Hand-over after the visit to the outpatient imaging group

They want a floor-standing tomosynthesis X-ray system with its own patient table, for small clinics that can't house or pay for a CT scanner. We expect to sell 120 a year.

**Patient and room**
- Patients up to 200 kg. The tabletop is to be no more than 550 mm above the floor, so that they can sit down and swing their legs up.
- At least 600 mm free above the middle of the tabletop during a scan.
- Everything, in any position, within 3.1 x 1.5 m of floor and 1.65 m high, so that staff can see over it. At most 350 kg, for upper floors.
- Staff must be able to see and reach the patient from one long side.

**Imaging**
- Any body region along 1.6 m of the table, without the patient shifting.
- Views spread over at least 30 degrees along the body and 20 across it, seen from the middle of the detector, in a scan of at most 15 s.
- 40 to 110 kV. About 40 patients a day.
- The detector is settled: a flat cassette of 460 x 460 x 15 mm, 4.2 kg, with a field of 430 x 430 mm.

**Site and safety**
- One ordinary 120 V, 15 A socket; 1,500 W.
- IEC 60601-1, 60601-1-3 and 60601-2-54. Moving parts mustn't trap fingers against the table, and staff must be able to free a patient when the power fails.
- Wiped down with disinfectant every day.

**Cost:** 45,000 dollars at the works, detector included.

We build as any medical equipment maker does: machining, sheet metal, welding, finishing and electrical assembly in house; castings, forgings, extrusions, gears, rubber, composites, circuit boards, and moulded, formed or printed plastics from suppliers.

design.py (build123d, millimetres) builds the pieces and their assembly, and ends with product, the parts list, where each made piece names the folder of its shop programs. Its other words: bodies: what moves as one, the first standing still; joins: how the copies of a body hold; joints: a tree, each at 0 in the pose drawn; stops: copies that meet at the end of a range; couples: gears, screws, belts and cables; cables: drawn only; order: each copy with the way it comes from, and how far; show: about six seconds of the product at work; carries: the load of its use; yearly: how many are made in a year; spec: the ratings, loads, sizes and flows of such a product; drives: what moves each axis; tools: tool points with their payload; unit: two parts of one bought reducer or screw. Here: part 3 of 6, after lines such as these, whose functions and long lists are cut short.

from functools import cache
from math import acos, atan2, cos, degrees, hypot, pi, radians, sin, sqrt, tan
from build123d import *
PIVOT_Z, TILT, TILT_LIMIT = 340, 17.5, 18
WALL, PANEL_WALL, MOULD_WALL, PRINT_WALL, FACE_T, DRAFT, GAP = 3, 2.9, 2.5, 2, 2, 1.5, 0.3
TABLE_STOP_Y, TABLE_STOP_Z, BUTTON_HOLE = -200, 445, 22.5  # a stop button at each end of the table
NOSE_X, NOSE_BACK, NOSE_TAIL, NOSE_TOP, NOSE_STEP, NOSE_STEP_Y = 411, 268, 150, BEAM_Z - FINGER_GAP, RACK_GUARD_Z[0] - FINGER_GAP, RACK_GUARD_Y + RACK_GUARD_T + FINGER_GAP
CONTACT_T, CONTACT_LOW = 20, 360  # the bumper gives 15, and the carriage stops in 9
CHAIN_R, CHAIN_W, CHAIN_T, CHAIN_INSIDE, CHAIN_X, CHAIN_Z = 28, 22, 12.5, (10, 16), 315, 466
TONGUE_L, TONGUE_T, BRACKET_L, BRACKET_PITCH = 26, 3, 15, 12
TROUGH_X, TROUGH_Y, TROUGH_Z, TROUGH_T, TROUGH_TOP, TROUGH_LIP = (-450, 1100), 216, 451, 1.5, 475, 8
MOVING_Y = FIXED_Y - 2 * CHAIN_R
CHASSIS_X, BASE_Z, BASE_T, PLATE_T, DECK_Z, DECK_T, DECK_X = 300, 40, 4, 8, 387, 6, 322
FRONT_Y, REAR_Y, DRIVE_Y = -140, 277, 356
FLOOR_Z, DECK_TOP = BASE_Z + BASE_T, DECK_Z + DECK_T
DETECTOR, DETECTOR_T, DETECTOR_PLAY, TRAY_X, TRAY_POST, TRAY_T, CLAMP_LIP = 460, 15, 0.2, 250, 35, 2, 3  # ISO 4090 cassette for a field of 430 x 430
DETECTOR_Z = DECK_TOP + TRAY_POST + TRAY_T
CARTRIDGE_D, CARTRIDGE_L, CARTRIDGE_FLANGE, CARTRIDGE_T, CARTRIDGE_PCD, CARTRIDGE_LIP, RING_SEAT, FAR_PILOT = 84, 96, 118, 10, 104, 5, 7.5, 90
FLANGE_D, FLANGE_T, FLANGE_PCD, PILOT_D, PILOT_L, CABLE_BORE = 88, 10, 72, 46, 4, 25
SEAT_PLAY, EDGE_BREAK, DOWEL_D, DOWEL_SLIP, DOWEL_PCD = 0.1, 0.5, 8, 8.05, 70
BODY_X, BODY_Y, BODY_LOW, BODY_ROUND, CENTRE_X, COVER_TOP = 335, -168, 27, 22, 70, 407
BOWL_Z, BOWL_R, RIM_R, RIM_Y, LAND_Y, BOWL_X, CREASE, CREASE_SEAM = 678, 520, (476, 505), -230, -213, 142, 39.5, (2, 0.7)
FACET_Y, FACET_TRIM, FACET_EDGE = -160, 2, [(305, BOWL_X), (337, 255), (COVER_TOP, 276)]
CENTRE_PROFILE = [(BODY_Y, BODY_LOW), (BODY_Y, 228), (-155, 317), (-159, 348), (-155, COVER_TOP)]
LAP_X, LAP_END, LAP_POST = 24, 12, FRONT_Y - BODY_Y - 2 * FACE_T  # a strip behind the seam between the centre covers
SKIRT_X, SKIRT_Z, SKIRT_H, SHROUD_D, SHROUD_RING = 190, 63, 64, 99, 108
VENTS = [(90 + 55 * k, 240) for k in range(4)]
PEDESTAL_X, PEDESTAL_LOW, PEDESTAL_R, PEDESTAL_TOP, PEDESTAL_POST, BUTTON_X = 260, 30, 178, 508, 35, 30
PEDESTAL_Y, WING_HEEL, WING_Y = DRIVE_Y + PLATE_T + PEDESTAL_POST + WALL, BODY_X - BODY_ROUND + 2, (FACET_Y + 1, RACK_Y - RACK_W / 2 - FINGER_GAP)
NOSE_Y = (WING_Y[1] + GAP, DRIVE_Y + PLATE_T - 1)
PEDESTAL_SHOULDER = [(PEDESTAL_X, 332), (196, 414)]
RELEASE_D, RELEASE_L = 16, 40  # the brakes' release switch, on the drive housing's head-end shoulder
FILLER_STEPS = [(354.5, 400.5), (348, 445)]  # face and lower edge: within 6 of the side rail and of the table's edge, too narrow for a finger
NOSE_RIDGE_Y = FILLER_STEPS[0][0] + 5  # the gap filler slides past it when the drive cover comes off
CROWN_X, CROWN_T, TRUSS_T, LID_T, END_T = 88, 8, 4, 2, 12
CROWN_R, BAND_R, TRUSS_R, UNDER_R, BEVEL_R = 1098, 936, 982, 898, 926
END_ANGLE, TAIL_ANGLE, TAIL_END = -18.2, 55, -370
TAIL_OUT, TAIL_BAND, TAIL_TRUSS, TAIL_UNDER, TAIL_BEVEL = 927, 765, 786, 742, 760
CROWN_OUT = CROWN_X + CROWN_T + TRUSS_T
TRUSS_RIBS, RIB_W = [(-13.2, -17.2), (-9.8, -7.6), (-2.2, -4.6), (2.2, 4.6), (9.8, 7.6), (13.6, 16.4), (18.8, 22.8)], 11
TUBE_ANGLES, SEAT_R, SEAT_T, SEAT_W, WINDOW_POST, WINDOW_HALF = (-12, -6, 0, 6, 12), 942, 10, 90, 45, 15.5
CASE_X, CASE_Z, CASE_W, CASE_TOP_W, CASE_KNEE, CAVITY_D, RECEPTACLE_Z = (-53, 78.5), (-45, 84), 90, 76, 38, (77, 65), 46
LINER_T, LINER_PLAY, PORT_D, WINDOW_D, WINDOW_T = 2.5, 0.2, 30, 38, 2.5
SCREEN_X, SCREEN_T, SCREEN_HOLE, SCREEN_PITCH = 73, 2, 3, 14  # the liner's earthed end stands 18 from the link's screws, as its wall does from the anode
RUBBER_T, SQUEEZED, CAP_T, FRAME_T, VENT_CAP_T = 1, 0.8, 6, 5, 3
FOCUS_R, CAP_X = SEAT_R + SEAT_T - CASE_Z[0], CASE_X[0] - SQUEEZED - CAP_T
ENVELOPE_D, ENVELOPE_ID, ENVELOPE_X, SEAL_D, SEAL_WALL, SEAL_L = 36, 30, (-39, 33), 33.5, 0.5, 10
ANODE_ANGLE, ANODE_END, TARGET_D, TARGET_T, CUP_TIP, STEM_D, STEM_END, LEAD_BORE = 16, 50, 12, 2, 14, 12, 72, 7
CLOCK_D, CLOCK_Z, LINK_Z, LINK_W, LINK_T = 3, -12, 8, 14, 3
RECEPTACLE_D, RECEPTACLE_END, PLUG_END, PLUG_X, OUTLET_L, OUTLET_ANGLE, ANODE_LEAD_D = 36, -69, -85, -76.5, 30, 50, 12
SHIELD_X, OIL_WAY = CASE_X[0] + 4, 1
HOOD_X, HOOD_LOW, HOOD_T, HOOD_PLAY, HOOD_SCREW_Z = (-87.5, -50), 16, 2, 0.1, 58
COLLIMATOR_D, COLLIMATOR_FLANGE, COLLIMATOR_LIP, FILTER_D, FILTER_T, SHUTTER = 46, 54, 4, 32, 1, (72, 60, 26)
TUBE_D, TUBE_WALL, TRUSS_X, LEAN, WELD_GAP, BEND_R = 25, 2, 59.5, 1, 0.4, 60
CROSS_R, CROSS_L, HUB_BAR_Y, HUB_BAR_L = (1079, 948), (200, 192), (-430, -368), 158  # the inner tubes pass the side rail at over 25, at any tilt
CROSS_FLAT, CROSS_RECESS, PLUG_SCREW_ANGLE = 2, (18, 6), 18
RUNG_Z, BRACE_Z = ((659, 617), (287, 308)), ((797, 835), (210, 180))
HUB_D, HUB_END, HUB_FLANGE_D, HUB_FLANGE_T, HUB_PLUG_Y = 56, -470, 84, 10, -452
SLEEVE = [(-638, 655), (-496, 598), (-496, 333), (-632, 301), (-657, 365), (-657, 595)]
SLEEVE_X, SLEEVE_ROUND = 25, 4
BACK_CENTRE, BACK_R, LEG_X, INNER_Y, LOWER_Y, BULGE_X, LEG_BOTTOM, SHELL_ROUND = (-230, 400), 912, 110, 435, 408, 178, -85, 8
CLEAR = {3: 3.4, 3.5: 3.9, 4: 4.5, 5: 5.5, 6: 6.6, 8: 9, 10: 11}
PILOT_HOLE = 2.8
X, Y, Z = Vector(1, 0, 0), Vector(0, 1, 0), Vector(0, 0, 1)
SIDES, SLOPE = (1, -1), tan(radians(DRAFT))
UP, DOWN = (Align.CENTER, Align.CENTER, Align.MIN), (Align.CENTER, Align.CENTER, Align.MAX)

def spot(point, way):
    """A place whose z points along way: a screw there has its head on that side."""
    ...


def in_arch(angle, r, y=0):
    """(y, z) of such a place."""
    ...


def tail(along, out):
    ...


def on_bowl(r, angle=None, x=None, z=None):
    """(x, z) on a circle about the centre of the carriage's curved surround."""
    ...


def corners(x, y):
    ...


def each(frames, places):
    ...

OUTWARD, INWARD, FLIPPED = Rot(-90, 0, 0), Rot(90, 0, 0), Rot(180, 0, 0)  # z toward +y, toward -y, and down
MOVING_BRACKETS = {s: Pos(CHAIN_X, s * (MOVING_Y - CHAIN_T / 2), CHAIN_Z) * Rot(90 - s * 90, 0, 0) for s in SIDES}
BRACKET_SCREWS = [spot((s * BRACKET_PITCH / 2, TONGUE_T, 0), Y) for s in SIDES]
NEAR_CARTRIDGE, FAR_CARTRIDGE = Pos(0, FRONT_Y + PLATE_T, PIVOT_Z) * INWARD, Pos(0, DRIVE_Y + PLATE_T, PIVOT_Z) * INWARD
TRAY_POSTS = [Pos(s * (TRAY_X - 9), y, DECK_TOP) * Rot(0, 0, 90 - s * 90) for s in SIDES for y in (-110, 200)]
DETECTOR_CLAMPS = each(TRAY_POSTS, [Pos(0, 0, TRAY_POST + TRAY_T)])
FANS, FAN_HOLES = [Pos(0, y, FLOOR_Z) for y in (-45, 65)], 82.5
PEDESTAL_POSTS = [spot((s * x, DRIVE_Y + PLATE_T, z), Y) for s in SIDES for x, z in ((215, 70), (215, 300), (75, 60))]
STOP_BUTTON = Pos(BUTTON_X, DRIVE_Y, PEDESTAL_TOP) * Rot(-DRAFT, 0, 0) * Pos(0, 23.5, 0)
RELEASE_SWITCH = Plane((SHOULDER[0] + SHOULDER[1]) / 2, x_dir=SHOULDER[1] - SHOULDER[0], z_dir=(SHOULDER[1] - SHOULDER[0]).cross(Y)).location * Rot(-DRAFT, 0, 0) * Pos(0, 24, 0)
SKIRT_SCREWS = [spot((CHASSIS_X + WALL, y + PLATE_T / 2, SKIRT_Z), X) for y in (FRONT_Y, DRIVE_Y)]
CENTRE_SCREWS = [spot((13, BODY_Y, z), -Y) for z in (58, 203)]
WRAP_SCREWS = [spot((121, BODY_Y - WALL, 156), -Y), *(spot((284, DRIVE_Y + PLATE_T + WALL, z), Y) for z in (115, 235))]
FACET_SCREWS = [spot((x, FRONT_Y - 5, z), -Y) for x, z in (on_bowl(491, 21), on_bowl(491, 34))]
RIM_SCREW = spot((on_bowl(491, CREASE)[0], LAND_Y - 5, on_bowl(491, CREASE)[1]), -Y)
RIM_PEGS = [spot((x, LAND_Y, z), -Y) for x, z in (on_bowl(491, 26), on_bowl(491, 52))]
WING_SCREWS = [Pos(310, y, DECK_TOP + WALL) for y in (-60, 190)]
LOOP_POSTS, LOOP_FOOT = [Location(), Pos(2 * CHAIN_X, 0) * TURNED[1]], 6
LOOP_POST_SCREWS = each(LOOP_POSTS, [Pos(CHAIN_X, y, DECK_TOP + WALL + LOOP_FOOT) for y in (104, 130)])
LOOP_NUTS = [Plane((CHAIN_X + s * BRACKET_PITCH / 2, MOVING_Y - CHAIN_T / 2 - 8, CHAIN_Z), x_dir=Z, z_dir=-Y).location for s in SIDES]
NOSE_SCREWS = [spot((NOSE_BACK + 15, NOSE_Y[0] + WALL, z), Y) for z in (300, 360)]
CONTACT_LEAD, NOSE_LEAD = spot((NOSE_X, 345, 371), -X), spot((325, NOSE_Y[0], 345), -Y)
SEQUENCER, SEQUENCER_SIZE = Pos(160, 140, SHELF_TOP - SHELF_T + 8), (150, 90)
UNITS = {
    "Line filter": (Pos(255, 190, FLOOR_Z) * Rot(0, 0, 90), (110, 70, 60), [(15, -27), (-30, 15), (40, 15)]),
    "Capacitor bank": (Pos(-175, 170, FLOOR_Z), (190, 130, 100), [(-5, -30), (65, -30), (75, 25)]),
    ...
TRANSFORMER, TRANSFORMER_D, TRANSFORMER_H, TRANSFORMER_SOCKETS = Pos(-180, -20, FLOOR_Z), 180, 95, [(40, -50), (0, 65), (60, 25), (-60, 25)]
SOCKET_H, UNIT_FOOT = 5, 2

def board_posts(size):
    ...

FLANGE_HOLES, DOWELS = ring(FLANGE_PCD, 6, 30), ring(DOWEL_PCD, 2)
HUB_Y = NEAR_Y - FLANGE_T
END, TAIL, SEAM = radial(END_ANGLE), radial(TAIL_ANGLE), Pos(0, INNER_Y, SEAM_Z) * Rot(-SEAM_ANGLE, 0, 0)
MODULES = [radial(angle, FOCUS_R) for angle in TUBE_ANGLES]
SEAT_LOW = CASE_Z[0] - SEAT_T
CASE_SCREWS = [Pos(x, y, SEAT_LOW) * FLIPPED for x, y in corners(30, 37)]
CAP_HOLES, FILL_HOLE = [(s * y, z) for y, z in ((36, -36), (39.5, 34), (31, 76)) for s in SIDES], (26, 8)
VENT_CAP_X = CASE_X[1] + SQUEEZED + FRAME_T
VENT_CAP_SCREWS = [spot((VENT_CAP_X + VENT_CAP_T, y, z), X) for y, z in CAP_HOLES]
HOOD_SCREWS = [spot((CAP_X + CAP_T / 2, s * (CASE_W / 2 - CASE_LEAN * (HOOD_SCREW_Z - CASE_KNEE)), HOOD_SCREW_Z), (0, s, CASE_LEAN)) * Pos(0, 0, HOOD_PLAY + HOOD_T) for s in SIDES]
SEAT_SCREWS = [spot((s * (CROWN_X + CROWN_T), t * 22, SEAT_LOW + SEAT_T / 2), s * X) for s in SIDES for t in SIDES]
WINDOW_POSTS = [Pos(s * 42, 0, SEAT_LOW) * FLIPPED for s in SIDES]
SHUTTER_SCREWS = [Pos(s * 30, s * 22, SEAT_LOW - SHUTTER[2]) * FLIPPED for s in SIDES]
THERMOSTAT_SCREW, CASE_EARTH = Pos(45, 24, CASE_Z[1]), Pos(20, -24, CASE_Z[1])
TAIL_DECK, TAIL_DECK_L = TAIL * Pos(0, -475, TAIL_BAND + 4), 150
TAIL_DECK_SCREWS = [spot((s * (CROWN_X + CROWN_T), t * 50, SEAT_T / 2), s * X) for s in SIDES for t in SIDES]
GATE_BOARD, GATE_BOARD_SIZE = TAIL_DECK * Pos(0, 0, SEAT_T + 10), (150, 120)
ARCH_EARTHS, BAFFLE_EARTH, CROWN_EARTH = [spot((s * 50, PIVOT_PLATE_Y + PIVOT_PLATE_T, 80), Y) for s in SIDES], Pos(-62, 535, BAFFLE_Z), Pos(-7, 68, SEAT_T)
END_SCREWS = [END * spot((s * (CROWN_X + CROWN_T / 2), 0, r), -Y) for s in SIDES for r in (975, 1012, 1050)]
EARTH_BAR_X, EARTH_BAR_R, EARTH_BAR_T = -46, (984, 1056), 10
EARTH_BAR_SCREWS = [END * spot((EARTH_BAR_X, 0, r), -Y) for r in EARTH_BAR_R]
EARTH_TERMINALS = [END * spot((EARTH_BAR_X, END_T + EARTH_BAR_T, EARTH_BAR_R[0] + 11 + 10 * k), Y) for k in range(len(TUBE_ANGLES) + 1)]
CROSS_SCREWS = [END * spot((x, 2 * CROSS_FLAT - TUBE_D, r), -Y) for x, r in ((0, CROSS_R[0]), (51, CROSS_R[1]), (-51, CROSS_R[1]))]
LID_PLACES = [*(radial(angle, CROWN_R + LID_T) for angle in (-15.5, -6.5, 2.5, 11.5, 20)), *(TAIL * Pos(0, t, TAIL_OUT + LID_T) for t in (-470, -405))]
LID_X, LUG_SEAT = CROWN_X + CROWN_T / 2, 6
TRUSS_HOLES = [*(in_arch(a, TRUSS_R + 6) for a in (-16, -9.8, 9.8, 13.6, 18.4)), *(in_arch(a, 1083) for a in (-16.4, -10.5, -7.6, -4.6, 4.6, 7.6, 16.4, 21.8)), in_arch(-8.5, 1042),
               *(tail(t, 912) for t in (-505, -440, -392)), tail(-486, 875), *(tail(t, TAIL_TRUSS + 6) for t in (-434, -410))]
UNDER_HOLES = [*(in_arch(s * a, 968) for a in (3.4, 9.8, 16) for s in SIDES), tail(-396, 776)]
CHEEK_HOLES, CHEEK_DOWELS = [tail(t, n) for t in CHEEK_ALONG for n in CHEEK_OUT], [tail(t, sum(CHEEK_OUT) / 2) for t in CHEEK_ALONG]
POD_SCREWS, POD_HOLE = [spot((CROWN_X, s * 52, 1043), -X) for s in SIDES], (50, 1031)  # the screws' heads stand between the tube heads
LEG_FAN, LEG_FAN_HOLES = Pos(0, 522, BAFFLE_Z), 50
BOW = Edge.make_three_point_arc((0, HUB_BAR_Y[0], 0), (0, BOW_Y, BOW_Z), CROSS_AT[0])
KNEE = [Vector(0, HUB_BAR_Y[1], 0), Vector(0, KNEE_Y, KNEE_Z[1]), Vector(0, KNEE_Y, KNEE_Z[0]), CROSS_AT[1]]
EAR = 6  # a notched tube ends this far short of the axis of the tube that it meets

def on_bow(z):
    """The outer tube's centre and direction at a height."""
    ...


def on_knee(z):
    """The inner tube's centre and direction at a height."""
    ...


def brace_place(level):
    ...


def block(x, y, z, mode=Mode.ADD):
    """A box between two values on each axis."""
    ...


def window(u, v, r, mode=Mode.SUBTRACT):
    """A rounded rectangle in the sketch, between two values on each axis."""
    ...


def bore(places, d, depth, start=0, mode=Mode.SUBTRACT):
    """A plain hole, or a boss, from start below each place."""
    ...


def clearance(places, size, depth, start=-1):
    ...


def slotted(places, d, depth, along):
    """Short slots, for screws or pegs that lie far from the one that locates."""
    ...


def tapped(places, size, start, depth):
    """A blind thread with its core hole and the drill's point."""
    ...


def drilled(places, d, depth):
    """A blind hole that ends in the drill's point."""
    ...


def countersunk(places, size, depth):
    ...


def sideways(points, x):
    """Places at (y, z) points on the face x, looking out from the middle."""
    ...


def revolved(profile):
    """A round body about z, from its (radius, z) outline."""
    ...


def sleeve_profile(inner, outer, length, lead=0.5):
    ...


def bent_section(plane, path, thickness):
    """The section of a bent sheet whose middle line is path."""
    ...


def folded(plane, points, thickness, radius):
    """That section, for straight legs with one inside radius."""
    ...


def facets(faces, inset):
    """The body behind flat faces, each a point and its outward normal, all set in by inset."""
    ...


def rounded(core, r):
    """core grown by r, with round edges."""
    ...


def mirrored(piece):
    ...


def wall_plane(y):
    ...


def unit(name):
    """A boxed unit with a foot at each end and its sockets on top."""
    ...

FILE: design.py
@cache
def make_capacitor_bank():
    with BuildPart() as bank:
        add(unit("Capacitor bank"))
        with Locations((-75, 45, UNITS["Capacitor bank"][1][2])):  # glows while the bank is above 60 V
            Cylinder(4, SOCKET_H, align=UP)
    return bank.part


@cache
def make_bank_fuse():
    return unit("Bank fuse")


@cache
def make_bank_contactor():
    return unit("Bank contactor")


@cache
def make_dump_resistor():
    return unit("Dump resistor")


@cache
def make_inverter():
    return unit("Inverter")


@cache
def make_exposure_relay():
    return unit("Exposure relay")


@cache
def make_brake_release():
    return unit("Brake release")


@cache
def make_inrush_limiter():
    return unit("Inrush limiter")


@cache
def make_drive_supply():
    return unit("Drive supply")


@cache
def make_control_supply():
    return unit("Control supply")


@cache
def make_computer():
    return unit("Computer")


@cache
def make_contactor():
    return unit("Contactor")


@cache
def make_safety_relay():
    return unit("Safety relay")


@cache
def make_amplifier():
    return unit("Tilt amplifier")


@cache
def make_transformer():
    with BuildPart() as toroid:
        Cylinder(TRANSFORMER_D / 2, TRANSFORMER_H, align=UP)
        fillet(toroid.edges().filter_by(GeomType.CIRCLE), 14)
        with Locations(*[(x, y, TRANSFORMER_H) for x, y in TRANSFORMER_SOCKETS]):
            Box(10, 12, SOCKET_H, align=UP)
        Hole(CLEAR[8] / 2)
    return toroid.part


def fan(size, pitch):
    with BuildPart() as body:
        with BuildSketch():
            RectangleRounded(size, size, 4)
            Circle(size / 2 - 2, mode=Mode.SUBTRACT)
            Circle(size / 5)
            with PolarLocations(size / 3, 7):
                Rectangle(size / 3 - 1, 2)
            with Locations(*corners(pitch / 2, pitch / 2)):
                Circle(CLEAR[4] / 2, mode=Mode.SUBTRACT)
        extrude(amount=25)
    return body.part


@cache
def make_carriage_fan():
    return fan(92, FAN_HOLES)


@cache
def make_leg_fan():
    return fan(60, LEG_FAN_HOLES)


BOARD_T = 1.6


def bare_board(size):
    with BuildPart() as board:
        Box(*size, BOARD_T, align=UP)
        with Locations(*board_posts(size)):
            Hole(1.6)
    return board.part


@cache
def make_sequencer_board():
    return bare_board(SEQUENCER_SIZE)


@cache
def make_gate_board():
    return bare_board(GATE_BOARD_SIZE)


# The detector lies between the folded edges of a tray just under the tabletop, held by four clamps that are undone from above
DETECTOR_SOCKETS = [(-100 + 22 * k, 165) for k in range(3)]  # data, 24 V and sync


@cache
def make_detector_tray():
    y, z = DETECTOR / 2 + DETECTOR_PLAY + TRAY_T / 2, DETECTOR_Z - TRAY_T / 2
    with BuildPart() as tray:
        extrude(folded(Plane.YZ, [(-y, z + DETECTOR_T), (-y, z), (y, z), (y, z + DETECTOR_T)], TRAY_T, TRAY_T), amount=TRAY_X, both=True)
        with BuildSketch(Plane.XY.offset(DETECTOR_Z)):
            SlotCenterPoint(DETECTOR_SOCKETS[1], DETECTOR_SOCKETS[2], 30)
        extrude(amount=-TRAY_T, mode=Mode.SUBTRACT)
        clearance(DETECTOR_CLAMPS, 4, TRAY_T + 1)
    return tray.part


@cache
def make_detector():
    with BuildPart() as panel:
        with Locations((0, 0, DETECTOR_Z)):
            Box(DETECTOR, DETECTOR, DETECTOR_T, align=UP)
        chamfer(panel.edges().group_by(Axis.Z)[0], 2.2)
        bore([Pos(*at, DETECTOR_Z) for at in DETECTOR_SOCKETS], 16, 8, mode=Mode.ADD)  # its plugs
    return panel.part


CLAMP_SCREW = Pos(0, 0, DETECTOR_T + CLAMP_LIP)


@cache
def make_detector_clamp():
    heel = TRAY_X - TRAY_POSTS[0].position.X
    face = heel + DETECTOR / 2 + DETECTOR_PLAY - TRAY_X
    with BuildPart() as clamp:
        block((face, heel), (-15, 15), (0, DETECTOR_T))
        block((face - 6, heel), (-15, 15), (DETECTOR_T, DETECTOR_T + CLAMP_LIP))
        clearance([CLAMP_SCREW], 4, DETECTOR_T + CLAMP_LIP + 1)
    return clamp.part

@cache
def make_loop_post():
    foot, face, lip, head = DECK_TOP + WALL, MOVING_Y - CHAIN_T / 2, TROUGH_Y - 3, (CHAIN_Z - 5, CHAIN_Z + 4)
    with BuildPart() as post:  # reaches over a trough's lip and carries the chain's moving end
        with BuildSketch(Plane.YZ.offset(CHAIN_X)):
            Polygon((96, foot), (156, foot), (156, 432), (lip, TROUGH_Z), (lip, head[0]), (face, head[0]), (face, head[1]), (200, head[1]), (140, 446), (140, foot + LOOP_FOOT), (96, foot + LOOP_FOOT), align=None)
        extrude(amount=TONGUE_L / 2, both=True)
        clearance(LOOP_POST_SCREWS, 4, LOOP_FOOT + 1)
        clearance(each([MOVING_BRACKETS[1]], BRACKET_SCREWS), 4, 18)
        with Locations(*[place * Pos(-4.2, 0, 0) for place in LOOP_NUTS]):  # the nuts drop into slots
            Box(10, 7.2, 3.5, align=(Align.MIN, Align.CENTER, Align.MIN), mode=Mode.SUBTRACT)
    return post.part


# The carriage's covers
@cache
def make_skirt():
    x = CHASSIS_X + WALL / 2
    with BuildPart() as skirt:
        section = folded(Plane.XY.offset(SKIRT_Z), [(SKIRT_X, BODY_Y + 2), (x, BODY_Y + 2), (x, DRIVE_Y + PLATE_T)], WALL, 10)
        extrude(section, amount=SKIRT_H / 2, both=True)
        clearance(SKIRT_SCREWS, 4, WALL + 1)
    return skirt.part


@cache
def make_right_body_cover():
    x, front, back, r = BODY_X - WALL / 2, BODY_Y - WALL / 2, DRIVE_Y + PLATE_T + WALL / 2, BOWL_R + 2
    flat, low = BODY_X - BODY_ROUND - 4, 84
    high = on_bowl(r, x=flat)[1]
    with BuildPart() as cover:
        section = folded(Plane.XY.offset(low), [(flat, front), (x, front), (x, back), (PEDESTAL_X + 3, back)], WALL, BODY_ROUND - WALL)
        extrude(section, amount=high - low, dir=Z)
        with BuildSketch(wall_plane(BODY_Y)):
            with BuildLine():
                Polyline((flat, high), (flat, low), (300, 71), (204, 64), (195, 54), (195, BODY_LOW), (CENTRE_X, BODY_LOW), (CENTRE_X, 163), (BOWL_X - 14, 166), on_bowl(r, x=BOWL_X))
                RadiusArc(on_bowl(r, x=BOWL_X), (flat, high), -r)
            make_face()
        extrude(amount=WALL, dir=-Y)
        with BuildSketch(wall_plane(DRIVE_Y + PLATE_T)):  # closes the back beside the drive cover
            with BuildLine():
                tip, top = on_bowl(r, x=NOSE_X), DECK_TOP + WALL
                Polyline((flat, high), (PEDESTAL_X + 3, high), (PEDESTAL_X + 3, 334), (214, top), (tip[0], top), tip)
                RadiusArc((flat, high), tip, -r)
            make_face()
        extrude(amount=WALL, dir=Y)
        with BuildSketch(Plane.YZ.offset(BODY_X)):
            with Locations(*VENTS):
                with GridLocations(0, 9, 1, 3):
                    SlotOverall(28, 5)
        extrude(amount=-WALL, mode=Mode.SUBTRACT)
        block((BODY_X - WALL, BODY_X), (BODY_Y + BODY_ROUND + 4, back - BODY_ROUND - 4), (high, on_bowl(r, x=BODY_X - WALL)[1]))
        clearance(WRAP_SCREWS, 4, WALL + 1)
    return cover.part


@cache
def make_left_body_cover():
    return mirrored(make_right_body_cover())


def centre_cover(screws):
    """Half of the dark middle of the carriage's front."""
    with BuildPart() as cover:
        middle = [(y + FACE_T / 2, z) for y, z in CENTRE_PROFILE]
        extrude(folded(Plane.YZ, [(middle[0][0], 0), *middle[1:-1], (middle[-1][0], COVER_TOP + 1)], FACE_T, 10), amount=CHASSIS_X, dir=X)
        with BuildSketch(wall_plane(RIM_Y)):
            Polygon((GAP, BODY_LOW), (90, BODY_LOW), (90, 135), (BOWL_X + 6, 135), (BOWL_X + 6, FACET_EDGE[0][0] - 8), *[(x + 8, z - 8 * (z < COVER_TOP)) for z, x in FACET_EDGE[1:]], (GAP, COVER_TOP), align=None)
            with Locations((0, PIVOT_Z)):
                Circle(SHROUD_RING / 2 + 0.5, mode=Mode.SUBTRACT)
        extrude(amount=100, dir=Y, mode=Mode.INTERSECT)
        clearance(screws, 4, WALL + FACE_T + 1)
    return cover.part


@cache
def make_right_centre_cover():
    return centre_cover(CENTRE_SCREWS + WRAP_SCREWS[:1])


@cache
def make_left_centre_cover():
    return mirrored(centre_cover(WRAP_SCREWS[:1]))


@cache
def make_centre_lap():
    low, high = (screw.position.Z for screw in CENTRE_SCREWS)
    with BuildPart() as strip:  # cemented behind the left half; the right half's screws clamp it to their posts
        block((-LAP_X, LAP_X), (BODY_Y + FACE_T, FRONT_Y - LAP_POST), (low - LAP_END, high + LAP_END))
        clearance(CENTRE_SCREWS, 4, 2 * FACE_T + 1)
    return strip.part


SHROUD_BORE, SHROUD_L = CARTRIDGE_D + 0.3, CARTRIDGE_L - PLATE_T - CARTRIDGE_T - 2
SHROUD_PROFILE = ((SHROUD_BORE / 2 + 0.8, 0), (SHROUD_RING / 2, 0), (SHROUD_RING / 2, 17), (SHROUD_RING / 2 - 1, 18), (SHROUD_D / 2, 18), (SHROUD_D / 2, SHROUD_L - 1), (SHROUD_D / 2 - 1, SHROUD_L),
                  (SHROUD_BORE / 2, SHROUD_L), (SHROUD_BORE / 2, 0.8))
SHROUD, SHROUD_SCREW = NEAR_CARTRIDGE * Pos(0, 0, PLATE_T + CARTRIDGE_T), spot((0, -CARTRIDGE_D / 2 - 6, 60), -Y)


@cache
def make_shroud():
    with BuildPart() as shroud:
        add(revolved(SHROUD_PROFILE))
        bore([SHROUD_SCREW], 4, 12, -3)
    return shroud.part


@cache
def make_set_screw():
    with BuildPart() as screw:
        add(revolved(((0, 0), (2, 0), (2, -5.3), (1.3, -6), (0, -6))))
        with BuildSketch():
            RegularPolygon(1, 6, major_radius=False)
        extrude(amount=-2.5, mode=Mode.SUBTRACT)
    return screw.part


def bowl_outline(y, inner, outer, wall=0, edge=None, flat=1):
    """A section of the curved surround at y: from the radius inner, or from the facets' straight edges, out to the radius outer."""
    x, z = BOWL_X + wall, COVER_TOP - wall
    with BuildSketch(wall_plane(y)) as outline:
        with BuildLine():
            if edge:
                points = [(x, edge[0][0] - wall), (edge[1][1] + wall, edge[1][0] - wall), (edge[2][1] + wall, z)]
                Polyline(*points)
            else:
                points = [on_bowl(inner, x=x), on_bowl(inner, CREASE), on_bowl(inner, z=z)]
                RadiusArc(*points[:2], -inner * flat)
                RadiusArc(*points[1:], -inner * flat)
            Line(points[2], on_bowl(outer, z=z))
            RadiusArc(on_bowl(outer, z=z), on_bowl(outer, x=x), outer)
            Line(on_bowl(outer, x=x), points[0])
        make_face()
    return outline.sketch.face()


def seam(start, end):
    """A groove from point to point in a face that looks toward the front."""
    along = Vector(end) - Vector(start)
    with Locations(Plane((Vector(start) + Vector(end)) / 2, x_dir=along, z_dir=along.cross(Y).cross(along))):
        Box(along.length, CREASE_SEAM[0], 2 * CREASE_SEAM[1], mode=Mode.SUBTRACT)


def on_crease(r, y):
    x, z = on_bowl(r, CREASE)
    return x, y, z


@cache
def make_right_facet_cover():
    w = PRINT_WALL
    with BuildPart() as cover:
        loft([bowl_outline(LAND_Y, RIM_R[0], RIM_R[1] + 4, flat=1.1), bowl_outline(FACET_Y, 0, BOWL_R, 0, FACET_EDGE)], ruled=True)
        loft([bowl_outline(LAND_Y + w, RIM_R[0] + 1, RIM_R[1] + 4 - w, w, flat=1.1), bowl_outline(FACET_Y + 1, 0, BOWL_R - w, w, FACET_EDGE)], ruled=True, mode=Mode.SUBTRACT)
        with BuildSketch(Plane.YZ):
            Polygon((BODY_Y - GAP, 0), (-100, 0), (-100, 317), (-155 - GAP, 317), (BODY_Y - GAP, 228), align=None)
        extrude(amount=BOWL_X + 7, dir=X, mode=Mode.SUBTRACT)
        with BuildSketch(wall_plane(FACET_Y)):  # the facets end in a land, not in a feather edge
            Polygon(*[(x, z) for z, x in FACET_EDGE], (BOWL_X, COVER_TOP), align=None)
            offset(amount=FACET_TRIM, kind=Kind.INTERSECTION)
        extrude(amount=2 * w, both=True, mode=Mode.SUBTRACT)
        bore(FACET_SCREWS, 14, FRONT_Y - LAND_Y - 1, LAND_Y + 1 - FRONT_Y + 5, Mode.ADD)  # bosses under the rim
        bore(FACET_SCREWS, 9, 80, -80)
        clearance(FACET_SCREWS, 4, 6)
        bore([RIM_SCREW], 9, 14, 6, Mode.ADD)
        bore([RIM_SCREW], PILOT_HOLE, 21)
        slotted(RIM_PEGS, 6.5, w + 4, RIM_PEGS[1].position - RIM_PEGS[0].position)
        seam(on_crease(RIM_R[0], LAND_Y), (FACET_EDGE[1][1], FACET_Y, FACET_EDGE[1][0]))
    return cover.part


@cache
def make_left_facet_cover():
    return mirrored(make_right_facet_cover())


@cache
def make_right_rim():
    w = PRINT_WALL
    with BuildPart() as rim:
        loft([bowl_outline(RIM_Y, *RIM_R), bowl_outline(LAND_Y, RIM_R[0] - 1, RIM_R[1] + 4)], ruled=True)
        extrude(bowl_outline(RIM_Y + w, RIM_R[0] + w, RIM_R[1] - w, w), amount=20, dir=Y, mode=Mode.SUBTRACT)
        bore([RIM_SCREW], 13, LAND_Y - RIM_Y - 1, RIM_Y + 1 - LAND_Y + 5, Mode.ADD)
        bore([RIM_SCREW], 8.5, 20, -20)
        clearance([RIM_SCREW], 3.5, 6)
        bore(RIM_PEGS, 6, LAND_Y - RIM_Y + 1, RIM_Y - LAND_Y + 1, Mode.ADD)
        seam(on_crease(RIM_R[0] - 1, RIM_Y), on_crease(RIM_R[1] + 1, RIM_Y))
    return rim.part


@cache
def make_left_rim():
    return mirrored(make_right_rim())


@cache
def make_wing():
    r, top = BOWL_R - WALL / 2, DECK_TOP + WALL / 2
    with BuildLine() as path:
        arc = RadiusArc(on_bowl(r, x=WING_HEEL), on_bowl(r, z=top - 24), -r)
        corner = arc @ 1 + (arc % 1) * (24 / (arc % 1).Y)
        FilletPolyline(arc @ 1, corner, (CHASSIS_X - 2, top), radius=6)
    with BuildPart() as wing:
        extrude(bent_section(wall_plane(WING_Y[0]), path.wire(), WALL), amount=WING_Y[1] - WING_Y[0], dir=Y)
        clearance(WING_SCREWS + each(LOOP_POST_SCREWS, [Pos(0, 0, -LOOP_FOOT)]), 4, WALL + 1)
    return wing.part


def nose_outline(y, wall):
    """The side view of a nose guard, or of the room in it, which is open to the back and below."""
    r, back, top = BOWL_R - wall, NOSE_BACK - wall, NOSE_TOP - wall
    heel, tip = on_bowl(r, x=WING_HEEL), on_bowl(r, x=NOSE_X - wall)
    low = on_bowl(BOWL_R, x=WING_HEEL)[1] - wall
    with BuildSketch(wall_plane(y)) as outline:
        with BuildLine():
            Polyline(tip, (tip[0], top), (back, top), (back, low), *([(heel[0], low)] if wall else []), heel)
            RadiusArc(heel, tip, -r)
        make_face()
    return outline.sketch


# Beside each wing a guard runs under the far edge, with a blunt nose that carries a contact bumper
@cache
def make_right_nose_guard():
    ridge, tail_y = (NOSE_STEP - WALL, NOSE_TOP), FILLER_STEPS[0][0] - 0.5
    with BuildPart() as room:
        extrude(nose_outline(NOSE_Y[0] + WALL, WALL), amount=NOSE_Y[1] - NOSE_Y[0], dir=Y)
        block((0, NOSE_X), (0, NOSE_STEP_Y + WALL), ridge, Mode.SUBTRACT)
        block((0, NOSE_X), (NOSE_RIDGE_Y - WALL, PEDESTAL_Y), ridge, Mode.SUBTRACT)
    with BuildPart() as guard:
        extrude(nose_outline(NOSE_Y[0], 0), amount=NOSE_Y[1] - NOSE_Y[0], dir=Y)
        for beside in ((0, NOSE_STEP_Y), (NOSE_RIDGE_Y, PEDESTAL_Y)):
            block((0, NOSE_X), beside, (NOSE_STEP, NOSE_TOP), Mode.SUBTRACT)
        add(room.part, mode=Mode.SUBTRACT)
        block((NOSE_TAIL, NOSE_BACK), (NOSE_STEP_Y, tail_y), ridge)  # the ridge runs on behind the gap filler
        block((NOSE_BACK - WALL, NOSE_BACK), (NOSE_STEP_Y, NOSE_RIDGE_Y), ridge)
        block((NOSE_TAIL + WALL, NOSE_BACK), (NOSE_STEP_Y + WALL, tail_y - WALL), (ridge[0], NOSE_TOP - WALL), Mode.SUBTRACT)
        block((NOSE_BACK, CHASSIS_X - 2), (REAR_Y + PLATE_T, NOSE_Y[0]), (NOSE_SCREWS[0].position.Z - 10, NOSE_SCREWS[1].position.Z + 10))
        clearance(NOSE_SCREWS, 4, 2 * PLATE_T)
        bore([CONTACT_LEAD, NOSE_LEAD], 8, 2 * WALL + 2, -WALL - 1)
    return guard.part


@cache
def make_left_nose_guard():
    return mirrored(make_right_nose_guard())


@cache
def make_contact_bumper():
    with BuildPart() as bumper:
        with BuildSketch(Plane.YZ):
            window(NOSE_Y, (CONTACT_LOW, NOSE_STEP), 2, Mode.ADD)
            window((NOSE_STEP_Y, NOSE_RIDGE_Y), (CONTACT_LOW, NOSE_TOP), 2, Mode.ADD)
        extrude(amount=CONTACT_T / 2, both=True)
    return bumper.part


def pedestal_outline(y, inset):
    """The white drive housing, seen along the tilt axis."""
    with BuildSketch(wall_plane(y)) as outline:
        half = [(PEDESTAL_X, PEDESTAL_LOW - 30), *PEDESTAL_SHOULDER]
        Polygon(*half, *[(-x, z) for x, z in half[::-1]], align=None)
        with Locations((0, PIVOT_Z)):
            Circle(PEDESTAL_R)
        with Locations((0, PEDESTAL_TOP)):
            Rectangle(200, 50, align=(Align.CENTER, Align.MIN), mode=Mode.SUBTRACT)
        fillet(outline.vertices(), 22)
        if inset:
            offset(amount=-inset)
    return outline.sketch.face()


@cache
def pedestal_body(wall):
    r = SHELL_ROUND
    with BuildPart() as core:
        loft([pedestal_outline(y, r + (y - DRIVE_Y) * SLOPE) for y in (DRIVE_Y - 20, PEDESTAL_Y - r)], ruled=True)
    return rounded(core.part, r - wall)


def pivot_window():
    with BuildSketch(wall_plane(PEDESTAL_Y - 10)) as cut:
        with Locations((0, PIVOT_Z)):
            Circle(FLANGE_D / 2 + 3)
    return cut.sketch


@cache
def drive_cover_half():
    """The housing parts through the pivot's window, so that either half slides off sideways with the arch in place."""
    with BuildPart() as cover:
        add(pedestal_body(0))
        add(pedestal_body(WALL), mode=Mode.SUBTRACT)
        block((GAP, 300), (DRIVE_Y + PLATE_T + GAP, 500), (PEDESTAL_LOW, 600), Mode.INTERSECT)
        extrude(pivot_window(), amount=20, dir=Y, mode=Mode.SUBTRACT)
        clearance(each(PEDESTAL_POSTS, [Pos(0, 0, PEDESTAL_POST + WALL)]), 4, WALL + 1)
    return cover.part


@cache
def make_right_drive_cover():
    with BuildPart() as cover:
        add(drive_cover_half())
        bore([STOP_BUTTON], BUTTON_HOLE, WALL + 2, -1)
    return cover.part


@cache
def make_left_drive_cover():
    with BuildPart() as cover:
        add(mirrored(drive_cover_half()))
        bore([RELEASE_SWITCH], RELEASE_D + 0.5, WALL + 2, -1)
    return cover.part


def filler_body(wall):
    back = DRIVE_Y + PLATE_T + GAP - 0.1
    with BuildPart() as body:
        extrude(pedestal_outline(back, wall), amount=back - FILLER_STEPS[1][0] - wall, dir=-Y)
        block((GAP, 300), (300, back), (FILLER_STEPS[0][1], 600), Mode.INTERSECT)
        block((0, 300), (300, FILLER_STEPS[0][0] + wall), (300, FILLER_STEPS[1][1] + wall), Mode.SUBTRACT)
    return body.part


@cache
def make_right_gap_filler():
    with BuildPart() as filler:  # closes the housing toward the table, and follows the table's edge
        add(filler_body(0))
        add(filler_body(WALL), mode=Mode.SUBTRACT)
    return filler.part


@cache
def make_left_gap_filler():
    return mirrored(make_right_gap_filler())


@cache
def make_stop_button():
    with BuildPart() as button:
        add(revolved(((0, -42), (11, -42), (11, 0), (14, 0), (14, 12), (9, 12), (9, 20), (20, 22), (20, 30), (15, 35), (0, 36))))
    return button.part


@cache
def make_button_nut():
    with BuildPart() as nut:
        add(revolved(sleeve_profile(22, 27, 6)))
    return nut.part


@cache
def make_release_switch():
    with BuildPart() as switch:
        add(revolved(((0, -RELEASE_L), (RELEASE_D / 2, -RELEASE_L), (RELEASE_D / 2, 0), (11, 0), (11, 5), (9, 7), (0, 7))))
        block((-2.5, 2.5), (-8, 8), (7, 19))
    return switch.part


@cache
def make_release_nut():
    with BuildPart() as nut:
        add(revolved(sleeve_profile(RELEASE_D, 21, 6)))
    return nut.part


# ======================================== Open leg ========================================

def tube_section(plane, d=TUBE_D, wall=TUBE_WALL):
    with BuildSketch(plane) as section:
        Circle(d / 2)
        Circle(d / 2 - wall, mode=Mode.SUBTRACT)
    return section.sketch


def notch(notches):
    """Cuts a tube's ends to fit the tubes that it meets, each given by a point on its axis and its direction."""
    bore([spot(at, way) for at, way in notches], TUBE_D, 120, -60)


def end_notches(path):
    return [(path @ 0 - (path % 0) * (EAR - WELD_GAP), X), (path @ 1 + (path % 1) * (EAR - WELD_GAP), X)]


BOW_PATH = BOW.trim(EAR / BOW.length, 1 - EAR / BOW.length)
KNEE_POINTS = [KNEE[0] + (KNEE[1] - KNEE[0]).normalized() * EAR, *KNEE[1:3], KNEE[3] + (KNEE[2] - KNEE[3]).normalized() * EAR]
KNEE_PATH = FilletPolyline(*KNEE_POINTS, radius=BEND_R).wire()


def bent_tube(path):
    with BuildPart() as tube:
        sweep(tube_section(Plane(path @ 0, x_dir=X, z_dir=path % 0)), path=path)
        notch(end_notches(path))
    return tube.part


@cache
def make_outer_tube():
    return bent_tube(BOW_PATH)


@cache
def make_inner_tube():
    return bent_tube(KNEE_PATH)


def brace_notches(level):
    local = Plane(brace_place(level))
    ends = [on_bow(BRACE_Z[level][0]), on_knee(BRACE_Z[level][1])]
    return [(local.to_local_coords(at) + Z * gap, local.to_local_coords(local.origin + way)) for (at, way), gap in zip(ends, (2.5 * WELD_GAP, -WELD_GAP))]


def brace_ends(level):
    return [at.Z + s * 3 for (at, _), s in zip(brace_notches(level), SIDES)]


def brace(level):
    start, end = brace_ends(level)
    with BuildPart() as tube:
        extrude(tube_section(Plane.XY.offset(start)), amount=end - start)
        notch(brace_notches(level))
    return tube.part


@cache
def make_upper_brace():
    return brace(0)


@cache
def make_lower_brace():
    return brace(1)


def rung_notches(z):
    x = TRUSS_X + z * sin(radians(LEAN)) - WELD_GAP
    return [(Vector(s * x, 0, 0), Z) for s in SIDES]


def rung(z):
    with BuildPart() as tube:
        extrude(tube_section(Plane.YZ), amount=rung_notches(z)[0][0].X - EAR, both=True)
        notch(rung_notches(z))
    return tube.part


@cache
def make_upper_outer_rung():
    return rung(RUNG_Z[0][0])


@cache
def make_upper_inner_rung():
    return rung(RUNG_Z[0][1])


@cache
def make_lower_outer_rung():
    return rung(RUNG_Z[1][0])


@cache
def make_lower_inner_rung():
    return rung(RUNG_Z[1][1])


CROSS_PLACES, SPOT_FACE_D = [END * Pos(0, CROSS_FLAT - TUBE_D / 2, r) for r in CROSS_R], 16


def cross_screws(level):
    return each([CROSS_PLACES[level].inverse()], [CROSS_SCREWS[:1], CROSS_SCREWS[1:]][level])


def cross_ends(level):
    return [spot((s * CROSS_L[level] / 2, 0, 0), s * X) for s in SIDES]


def cross_bar(level):
    """Solid, with a flat toward the end plate and a spot face under each screw, so that the screws clamp; its ends are recessed."""
    with BuildPart() as bar:
        Cylinder(TUBE_D / 2, CROSS_L[level], rotation=(0, 90, 0))
        block((-CROSS_L[level], CROSS_L[level]), (TUBE_D / 2 - CROSS_FLAT, TUBE_D), (-TUBE_D, TUBE_D), Mode.SUBTRACT)
        bore(cross_screws(level), SPOT_FACE_D, 2 * CROSS_FLAT, -2 * CROSS_FLAT)
        clearance(cross_screws(level), 8, TUBE_D)
        drilled(cross_ends(level), *CROSS_RECESS)
    return bar.part


@cache
def make_top_cross_bar():
    return cross_bar(0)


@cache
def make_lower_cross_bar():
    return cross_bar(1)


HUB_BAR_ENDS = sideways([(0, 0)], HUB_BAR_L / 2) + sideways([(0, 0)], -HUB_BAR_L / 2)


@cache
def make_hub_bar():
    with BuildPart() as bar:  # screws close the threads by which the welding jig holds it
        Cylinder(TUBE_D / 2, HUB_BAR_L, rotation=(0, 90, 0))
        tapped(HUB_BAR_ENDS, 6, 0, 12)
    return bar.part


HUB_PLUG = Pos(0, HUB_PLUG_Y) * INWARD
HUB_PLUG_SCREWS = [Rot(0, s * PLUG_SCREW_ANGLE, 0) * Pos(0, HUB_PLUG_Y, HUB_D / 2) for s in SIDES]


@cache
def make_hub_tube():
    with BuildPart() as hub:
        extrude(tube_section(wall_plane(HUB_Y - HUB_FLANGE_T), HUB_D, (HUB_D - PILOT_D) / 2), amount=HUB_Y - HUB_FLANGE_T - HUB_END, dir=-Y)
        bore([spot((HUB_D, y, 0), X) for y in HUB_BAR_Y], TUBE_D, 2 * HUB_D)
        clearance(HUB_PLUG_SCREWS, 5, 10)
    return hub.part


HUB_FLANGE_PROFILE = sleeve_profile(PILOT_D, HUB_FLANGE_D, HUB_FLANGE_T, 0.6)


@cache
def make_hub_flange():
    with BuildPart() as flange:
        add(revolved(HUB_FLANGE_PROFILE))
        with Locations(*FLANGE_HOLES):
            Hole(CLEAR[6] / 2)
        with Locations(*DOWELS):
            Hole(DOWEL_SLIP / 2)
    return flange.part


HUB_PLUG_PROFILE = ((0, -8), (PILOT_D / 2 - 0.8, -8), (PILOT_D / 2 - 0.2, -7.4), (PILOT_D / 2 - 0.2, 7.4), (PILOT_D / 2 - 0.8, 8), (0, 8))


@cache
def make_hub_plug():
    with BuildPart() as plug:
        add(revolved(HUB_PLUG_PROFILE))
        tapped(each([HUB_PLUG.inverse()], HUB_PLUG_SCREWS), 5, (HUB_D - PILOT_D) / 2 + 0.2, 9)
    return plug.part


def sleeve_faces():
    """A sleeve's half on the +x side of its truss, drawn on past the parting: the faces of its body, and those of its waist and its recessed panel."""
    outward = lambda a, b: Vector(0, a[1] - b[1], b[0] - a[0]).normalized()
    edges = [((0, *a), outward(a, b) + X * SLOPE) for a, b in zip(SLEEVE, SLEEVE[1:] + SLEEVE[:1])]
    bevels = [((SLEEVE_X, SLEEVE[-1][0] + 14, 0), (1, -0.8, 0)), ((SLEEVE_X, SLEEVE[1][0] - 9, 0), (1, 1, 0))]
    top, low = outward(*SLEEVE[:2]), outward(*SLEEVE[2:4])
    waist = [((SLEEVE_X - 4, 0, 0), -X), ((SLEEVE_X, -570, 592), top - X * 3), ((SLEEVE_X, -570, 345), low - X * 3)]
    panel = [((SLEEVE_X - 8, 0, 0), -X), ((SLEEVE_X - 4, -570, 536), top - X * 3), ((SLEEVE_X - 4, -570, 388), low - X * 3), ((SLEEVE_X - 4, -628, 0), (-2, -1, 0)), ((SLEEVE_X - 4, -516, 0), (-2, 1, 0))]
    return [*edges, *bevels, ((SLEEVE_X, 0, 0), X), ((-20, 0, 0), -X)], [[*faces, ((60, 0, 0), X)] for faces in (waist, panel)]


@cache
def sleeve_outside():
    body, recesses = sleeve_faces()
    with BuildPart() as solid:
        add(rounded(facets(body, SLEEVE_ROUND), SLEEVE_ROUND))
        add([facets(faces, 0) for faces in recesses], mode=Mode.SUBTRACT)
        split(bisect_by=Plane.YZ)
    return solid.part


def sleeve_inside():
    """The hollow, with every corner between two walls rounded."""
    body, recesses = sleeve_faces()
    with BuildPart() as core:
        add(facets(body, SLEEVE_ROUND))
        add([facets(faces, -SLEEVE_ROUND) for faces in recesses], mode=Mode.SUBTRACT)
    return rounded(core.part, SLEEVE_ROUND - MOULD_WALL)


@cache
def tube_ways():
    """The room that a truss's two tubes take in its sleeve."""
    with BuildPart() as ways:
        for path in (BOW_PATH, KNEE_PATH):
            sweep(Face(Wire.make_circle(TUBE_D / 2 + 0.15, Plane(path @ 0, x_dir=X, z_dir=path % 0))), path=path)
    return ways.part


@cache
def make_right_sleeve_shell():
    with BuildPart() as room:
        add(sleeve_inside())
        with BuildSketch(wall_plane(-700)):  # saddles that grip both tubes
            for z in (400, 540):
                Polygon((-1, z - 0.6), (SLEEVE_X, z - 0.9), (SLEEVE_X, z + 0.9), (-1, z + 0.6), align=None)
        extrude(amount=250, dir=Y, mode=Mode.SUBTRACT)
    with BuildPart() as shell:
        add(sleeve_outside())
        add(room.part, mode=Mode.SUBTRACT)
        add(tube_ways(), mode=Mode.SUBTRACT)
    return shell.part


@cache
def make_left_sleeve_shell():
    return mirrored(make_right_sleeve_shell())


# ======================================== Crown ========================================

def under_arch(r, out):
    """In a (y, z) sketch: all that lies inside the radius r and inside the tail's line."""
    with BuildSketch() as region:
        Circle(r)
        Polygon(tail(-1500, out), tail(1500, out), tail(1500, 1500), tail(-1500, 1500), align=None, mode=Mode.SUBTRACT)
    return region.sketch


def crown_outline(inner, outer, start, end):
    """The crown's side view between two (radius, tail line) pairs, from start past the end plate's face to end along the tail."""
    with BuildSketch() as outline:
        add(under_arch(*outer))
        add(under_arch(*inner), mode=Mode.SUBTRACT)
        Polygon(in_arch(END_ANGLE, 700, start), tail(end, 600), tail(end, 1300), (0, 1600), in_arch(END_ANGLE, 1300, start), align=None, mode=Mode.INTERSECT)
    return outline.sketch


def crown_plate(side):
    on_side = lambda places: [p for p in places if p.position.X * side > 0]
    face = side * (CROWN_X + CROWN_T)
    with BuildPart() as plate:
        with BuildSketch(Plane.YZ.offset(face)):
            add(crown_outline((BAND_R, TAIL_BAND), (CROWN_R, TAIL_OUT), END_T, -275))
            Polygon(tail(TAIL_END + 10, TAIL_OUT), tail(-275, 895), tail(-270, 940), align=None, mode=Mode.SUBTRACT)
            Polygon(tail(TAIL_END - 4, TAIL_BAND - 1), tail(-270, TAIL_BAND - 1), tail(-270, TAIL_TRUSS), tail(TAIL_END - 4, TAIL_TRUSS), align=None, mode=Mode.SUBTRACT)
        extrude(amount=CROWN_T, dir=-side * X)
        countersunk(on_side(each(MODULES, SEAT_SCREWS) + each([TAIL_DECK], TAIL_DECK_SCREWS)), 5, CROWN_T)
        bore(sideways(TRUSS_HOLES, face), 3, CROWN_T)
        bore(sideways(UNDER_HOLES, face), 4, CROWN_T)
        clearance(sideways(CHEEK_HOLES, face), 6, CROWN_T + 1)
        bore(sideways(CHEEK_DOWELS, face), DOWEL_SLIP, CROWN_T)  # reamed with the cheek once the tubes are aimed
        tapped(on_side(END_SCREWS), 5, END_T, 10)
        tapped(each(LID_PLACES, [Pos(side * LID_X, 0, 0)]), 4, LID_T, 8)
        if side > 0:
            clearance(POD_SCREWS, 3.5, CROWN_T + 1)
            bore(sideways([POD_HOLE], face), 9, CROWN_T)
    return plate.part


@cache
def make_right_crown_plate():
    return crown_plate(1)


@cache
def make_left_crown_plate():
    return crown_plate(-1)


@cache
def make_crown_truss():
    inner, outer = TRUSS_R + 12, CROWN_R - 22
    ribs = [*((in_arch(a, inner - 4), in_arch(b, outer + 4)) for a, b in TRUSS_RIBS), (tail(-432, TAIL_TRUSS + 6), tail(-510, TAIL_OUT - 16))]
    with BuildSketch() as openings:
        add(crown_outline((inner, TAIL_TRUSS + 12), (outer, TAIL_OUT - 22), END_T + 14, TAIL_END - 32))
        for a, b in ribs:
            with Locations(((a[0] + b[0]) / 2, (a[1] + b[1]) / 2)):
                Rectangle(hypot(b[0] - a[0], b[1] - a[1]) + 40, RIB_W, rotation=degrees(atan2(b[1] - a[1], b[0] - a[0])), mode=Mode.SUBTRACT)
        offset(amount=-4)
        offset(amount=4)
    with BuildPart() as truss:
        with BuildSketch(Plane.YZ):
            add(crown_outline((TRUSS_R, TAIL_TRUSS), (CROWN_R, TAIL_OUT), END_T + GAP, TAIL_END + 8))
            add(openings.sketch, mode=Mode.SUBTRACT)
            with Locations(*TRUSS_HOLES):
                Circle(CLEAR[3] / 2, mode=Mode.SUBTRACT)
        extrude(amount=TRUSS_T, dir=X)
    return truss.part


@cache
def make_end_plate():
    local = lambda places: each([END.inverse()], places)
    with BuildPart() as plate:
        with BuildSketch(wall_plane(0)):
            window((-CROWN_OUT, CROWN_OUT), (BAND_R, CROWN_R - 0.2), 3, Mode.ADD)
        extrude(amount=END_T, dir=Y)
        countersunk(local(END_SCREWS), 5, END_T)
        countersunk(local(EARTH_BAR_SCREWS), 5, END_T)
        bore(local(CROSS_SCREWS), 8, END_T, TUBE_D - 2 * CROSS_FLAT)
    return plate.part


@cache
def make_earth_bar():
    with BuildPart() as bar:
        block((EARTH_BAR_X - 6, EARTH_BAR_X + 6), (END_T, END_T + EARTH_BAR_T), (EARTH_BAR_R[0] - 8, EARTH_BAR_R[1] + 8))
        bore(each([END.inverse()], EARTH_BAR_SCREWS), 5, EARTH_BAR_T, END_T)
        bore(each([END.inverse()], EARTH_TERMINALS), 4, EARTH_BAR_T)
    return bar.part

@cache
def make_lid():
    r, out = CROWN_R + LID_T / 2, TAIL_OUT + LID_T / 2
    kink = TAIL_ANGLE - degrees(acos(out / r))
    with BuildLine() as path:
        arc = ThreePointArc(in_arch(END_ANGLE, r), in_arch(0, r), in_arch(kink - 0.5, r))
        FilletPolyline(arc @ 1, Axis(arc @ 1, arc % 1).intersect(Axis((*tail(0, out), 0), (*tail(-1, 0), 0))), tail(TAIL_END + 8, out), radius=5)
    with BuildPart() as lid:
        extrude(bent_section(Plane.YZ, path.wire(), LID_T), amount=CROWN_OUT, both=True)
        clearance(each(LID_PLACES, [Pos(s * LID_X, 0, 0) for s in SIDES]), 4, LID_T + 1)
    return lid.part


@cache
def make_lid_lug():
    with BuildPart() as lug:
        with BuildSketch(Plane.YZ.offset(-CROWN_OUT)) as section:
            Polygon((-13, 0), (13, 0), (7, 16), (-7, 16), align=None)
            fillet(section.vertices().group_by(Axis.Y)[-1], 3)
        extrude(amount=64, dir=X)
        block((16 - CROWN_OUT, 61 - CROWN_OUT), (-5, 5), (0, 13), Mode.SUBTRACT)
        bore([Pos(-LID_X, 0, LUG_SEAT)], 8.2, 20, -20)
        clearance([Pos(-LID_X, 0, LUG_SEAT)], 4, LUG_SEAT + 1)
    return lug.part


# Five oil-filled tube heads, each on a seat that aims it at the tilt axis. A head lifts out from above with its plugs on
@cache
def make_tube_seat():
    top = Pos(0, 0, CASE_Z[0])
    with BuildPart() as seat:
        block((-CROWN_X, CROWN_X), (-SEAT_W / 2, SEAT_W / 2), (SEAT_LOW, CASE_Z[0]))
        bore([top], COLLIMATOR_D + SEAT_PLAY, SEAT_T)
        bore([top], COLLIMATOR_FLANGE + 2 * SEAT_PLAY, COLLIMATOR_LIP)
        clearance(CASE_SCREWS, 5, SEAT_T + 1)
        bore(WINDOW_POSTS, 4, SEAT_T)
        bore(SHUTTER_SCREWS, 4, SEAT_T, SHUTTER[2])
        tapped(SEAT_SCREWS, 5, CROWN_T, 10)
    return seat.part


@cache
def make_tail_deck():
    with BuildPart() as deck:
        with BuildSketch():
            Rectangle(2 * CROWN_X, TAIL_DECK_L)
            RectangleRounded(80, 70, 10, mode=Mode.SUBTRACT)
        extrude(amount=SEAT_T)
        bore(each([Pos(0, 0, SEAT_T)], board_posts(GATE_BOARD_SIZE)), 3, SEAT_T)
        bore([CROWN_EARTH], 4, SEAT_T)
        tapped(TAIL_DECK_SCREWS, 5, CROWN_T, 10)
    return deck.part


def cavity(inset=0):
    """The room round the tube and round the receptacle above it, as a (y, z) sketch."""
    lean = (CAVITY_D[0] - CAVITY_D[1]) / 2 / RECEPTACLE_Z
    low, high = (d / 2 - inset for d in CAVITY_D)
    ends = [[(s * r * sqrt(1 - lean ** 2), z + r * lean) for s in SIDES] for r, z in ((low, 0), (high, RECEPTACLE_Z))]
    with BuildSketch() as room:
        with BuildLine():
            ThreePointArc(ends[0][0], (0, -low), ends[0][1])
            ThreePointArc(ends[1][0], (0, RECEPTACLE_Z + high), ends[1][1])
            for a, b in zip(*ends):
                Line(a, b)
        make_face()
    return room.sketch


def case_outline():
    half = [(CASE_W / 2, CASE_Z[0]), (CASE_W / 2, CASE_KNEE), (CASE_TOP_W / 2, CASE_Z[1])]
    with BuildSketch() as outline:
        Polygon(*half, *[(-y, z) for y, z in half[::-1]], align=None)
        fillet(outline.vertices(), 3)
    return outline.sketch


def case_section():
    with BuildSketch(Plane.YZ) as section:
        add(case_outline())
        add(cavity(), mode=Mode.SUBTRACT)
    return section.sketch


WINDOW_DEPTH = -CASE_Z[0] - CAVITY_D[0] / 2 - WINDOW_T


@cache
def make_tube_housing():
    with BuildPart() as housing:
        extrude(Pos(CASE_X[0], 0, 0) * case_section(), amount=CASE_X[1] - CASE_X[0], dir=X)
        bore([spot((0, 0, CASE_Z[0]), -Z)], WINDOW_D + SEAT_PLAY, WINDOW_DEPTH)  # leaves a window of aluminium, and sits on the collimator's spigot
        tapped(CASE_SCREWS, 5, SEAT_T, 12)
        tapped([place for x in CASE_X for place in sideways(CAP_HOLES, x)], 4, 0, 14)
        tapped([THERMOSTAT_SCREW, CASE_EARTH], 4, 0, 7)
    return housing.part


# Lead closes each head on every side but the port: the liner round the tube and behind the anode, a shield at the cathode's end, and a hood over the plug, where the receptacle pierces that shield
@cache
def make_lead_liner():
    start = SHIELD_X + LINER_T + 0.1
    with BuildPart() as liner:  # earthed by conductive epoxy in the housing's bare bore. Its perforated end keeps the field off the diaphragm and off the air behind it, and lets the oil through
        with BuildSketch(Plane.YZ.offset(start)):
            add(cavity(LINER_PLAY))
            add(cavity(LINER_PLAY + LINER_T), mode=Mode.SUBTRACT)
        extrude(amount=CASE_X[1] - start - 0.1)
        with BuildSketch(Plane.YZ.offset(SCREEN_X)):
            add(cavity(LINER_PLAY))
            with Locations((0, RECEPTACLE_Z / 2)):
                with GridLocations(SCREEN_PITCH, SCREEN_PITCH, 3, 7):
                    Circle(SCREEN_HOLE / 2, mode=Mode.SUBTRACT)
        extrude(amount=SCREEN_T)
        bore([Location()], PORT_D, -CASE_Z[0])
    return liner.part


@cache
def make_cathode_shield():
    with BuildPart() as shield:  # lies between the receptacle's flange and the liner's rim; the oil passes round the tube, where the focusing cup shades it
        with BuildSketch(Plane.YZ.offset(SHIELD_X)):
            add(cavity(LINER_PLAY))
            Circle(ENVELOPE_D / 2 + OIL_WAY, mode=Mode.SUBTRACT)
            with Locations((0, RECEPTACLE_Z)):
                Circle(RECEPTACLE_NECK / 2 + LINER_PLAY, mode=Mode.SUBTRACT)
        extrude(amount=LINER_T)
    return shield.part


def hood_outline(x, out, low):
    with BuildSketch(Plane.YZ.offset(x)) as outline:
        add(case_outline())
        offset(amount=out)
        with Locations((0, low)):
            Rectangle(2 * CASE_W, 2 * CASE_W, align=(Align.CENTER, Align.MIN), mode=Mode.INTERSECT)
    return outline.sketch


@cache
def make_lead_hood():
    with BuildPart() as hood:  # slides on over plug and cap; the lead leaves by a slot that no ray from the focus reaches
        extrude(hood_outline(HOOD_X[0], HOOD_PLAY + HOOD_T, HOOD_LOW), amount=HOOD_X[1] - HOOD_X[0], dir=X)
        extrude(hood_outline(HOOD_X[0] + HOOD_T, HOOD_PLAY, HOOD_LOW + HOOD_T), amount=HOOD_X[1] - HOOD_X[0], dir=X, mode=Mode.SUBTRACT)
        extrude(hood_outline(CAP_X, HOOD_PLAY, 0), amount=HOOD_X[1] - CAP_X, dir=X, mode=Mode.SUBTRACT)
        with BuildSketch(Plane(OUTLET)):
            SlotCenterPoint((OUTLET_L / 2, 0), (0, 0), ANODE_LEAD_D + 2)
        extrude(amount=CASE_W, mode=Mode.SUBTRACT)
        clearance(HOOD_SCREWS, 3, HOOD_T + 1)
    return hood.part


def end_piece(x, thickness, holes=(), frame=False):
    """A flat piece on an end of the housing; holes are (y, z, diameter)."""
    with BuildPart() as piece:
        with BuildSketch(Plane.YZ.offset(x)):
            add(case_outline())
            if frame:
                add(cavity(), mode=Mode.SUBTRACT)
            for y, z, d in (*((y, z, CLEAR[4]) for y, z in CAP_HOLES), *holes):
                with Locations((y, z)):
                    Circle(d / 2, mode=Mode.SUBTRACT)
        extrude(amount=thickness)
    return piece.part


STEM_HOLE = STEM_D + 0.05


@cache
def make_tube_cap():
    with BuildPart() as cap:  # carries tube and receptacle
        add(end_piece(CAP_X, CAP_T, [(0, 0, STEM_HOLE), (0, CLOCK_Z, CLOCK_D), (0, RECEPTACLE_Z, RECEPTACLE_D + 0.4), (*FILL_HOLE, 5)]))
        tapped(HOOD_SCREWS, 3, HOOD_PLAY + HOOD_T, 7)
    return cap.part


@cache
def make_cap_gasket():
    return end_piece(CASE_X[0] - RUBBER_T, RUBBER_T, [(0, 0, STEM_D + 0.5), (0, CLOCK_Z, CLOCK_D + 0.5), (0, RECEPTACLE_Z, RECEPTACLE_D + 0.5), (*FILL_HOLE, 5.5)])


@cache
def make_diaphragm():
    return end_piece(CASE_X[1], RUBBER_T)  # bulges into its frame as the oil warms, and toward the liner's end as it cools


@cache
def make_diaphragm_frame():
    return end_piece(CASE_X[1] + SQUEEZED, FRAME_T, frame=True)


@cache
def make_vent_cap():
    with BuildPart() as cap:  # its screws lie flush, to pass the crown's plate
        add(end_piece(VENT_CAP_X, VENT_CAP_T, [(0, RECEPTACLE_Z + 20, 2)]))
        countersunk(VENT_CAP_SCREWS, 4, VENT_CAP_T)
    return cap.part


@cache
def make_fill_screw():
    with BuildPart() as screw:
        add(revolved(((0, -CAP_T), (2.5, -CAP_T), (2.5, 0), (5, 0), (5, 2.5), (4, 3.5), (0, 3.5))))
    return screw.part


@cache
def make_envelope():
    with BuildPart() as envelope:
        extrude(tube_section(Plane.YZ.offset(ENVELOPE_X[0]), ENVELOPE_D, (ENVELOPE_D - ENVELOPE_ID) / 2), amount=ENVELOPE_X[1] - ENVELOPE_X[0])
    return envelope.part


@cache
def make_sealing_ring():
    with BuildPart() as sleeve:  # thin and long, so that it gives as copper and ceramic shrink apart
        extrude(tube_section(Plane.XY, SEAL_D, SEAL_WALL), amount=SEAL_L)
    return sleeve.part


SPIGOT, ANODE_FLANGE, CUP_FLANGE, CUP_END = SEAL_D / 2 - SEAL_WALL - 0.05, ENVELOPE_X[1] + SEAL_L, SEAL_L - ENVELOPE_X[0], -CASE_X[0]
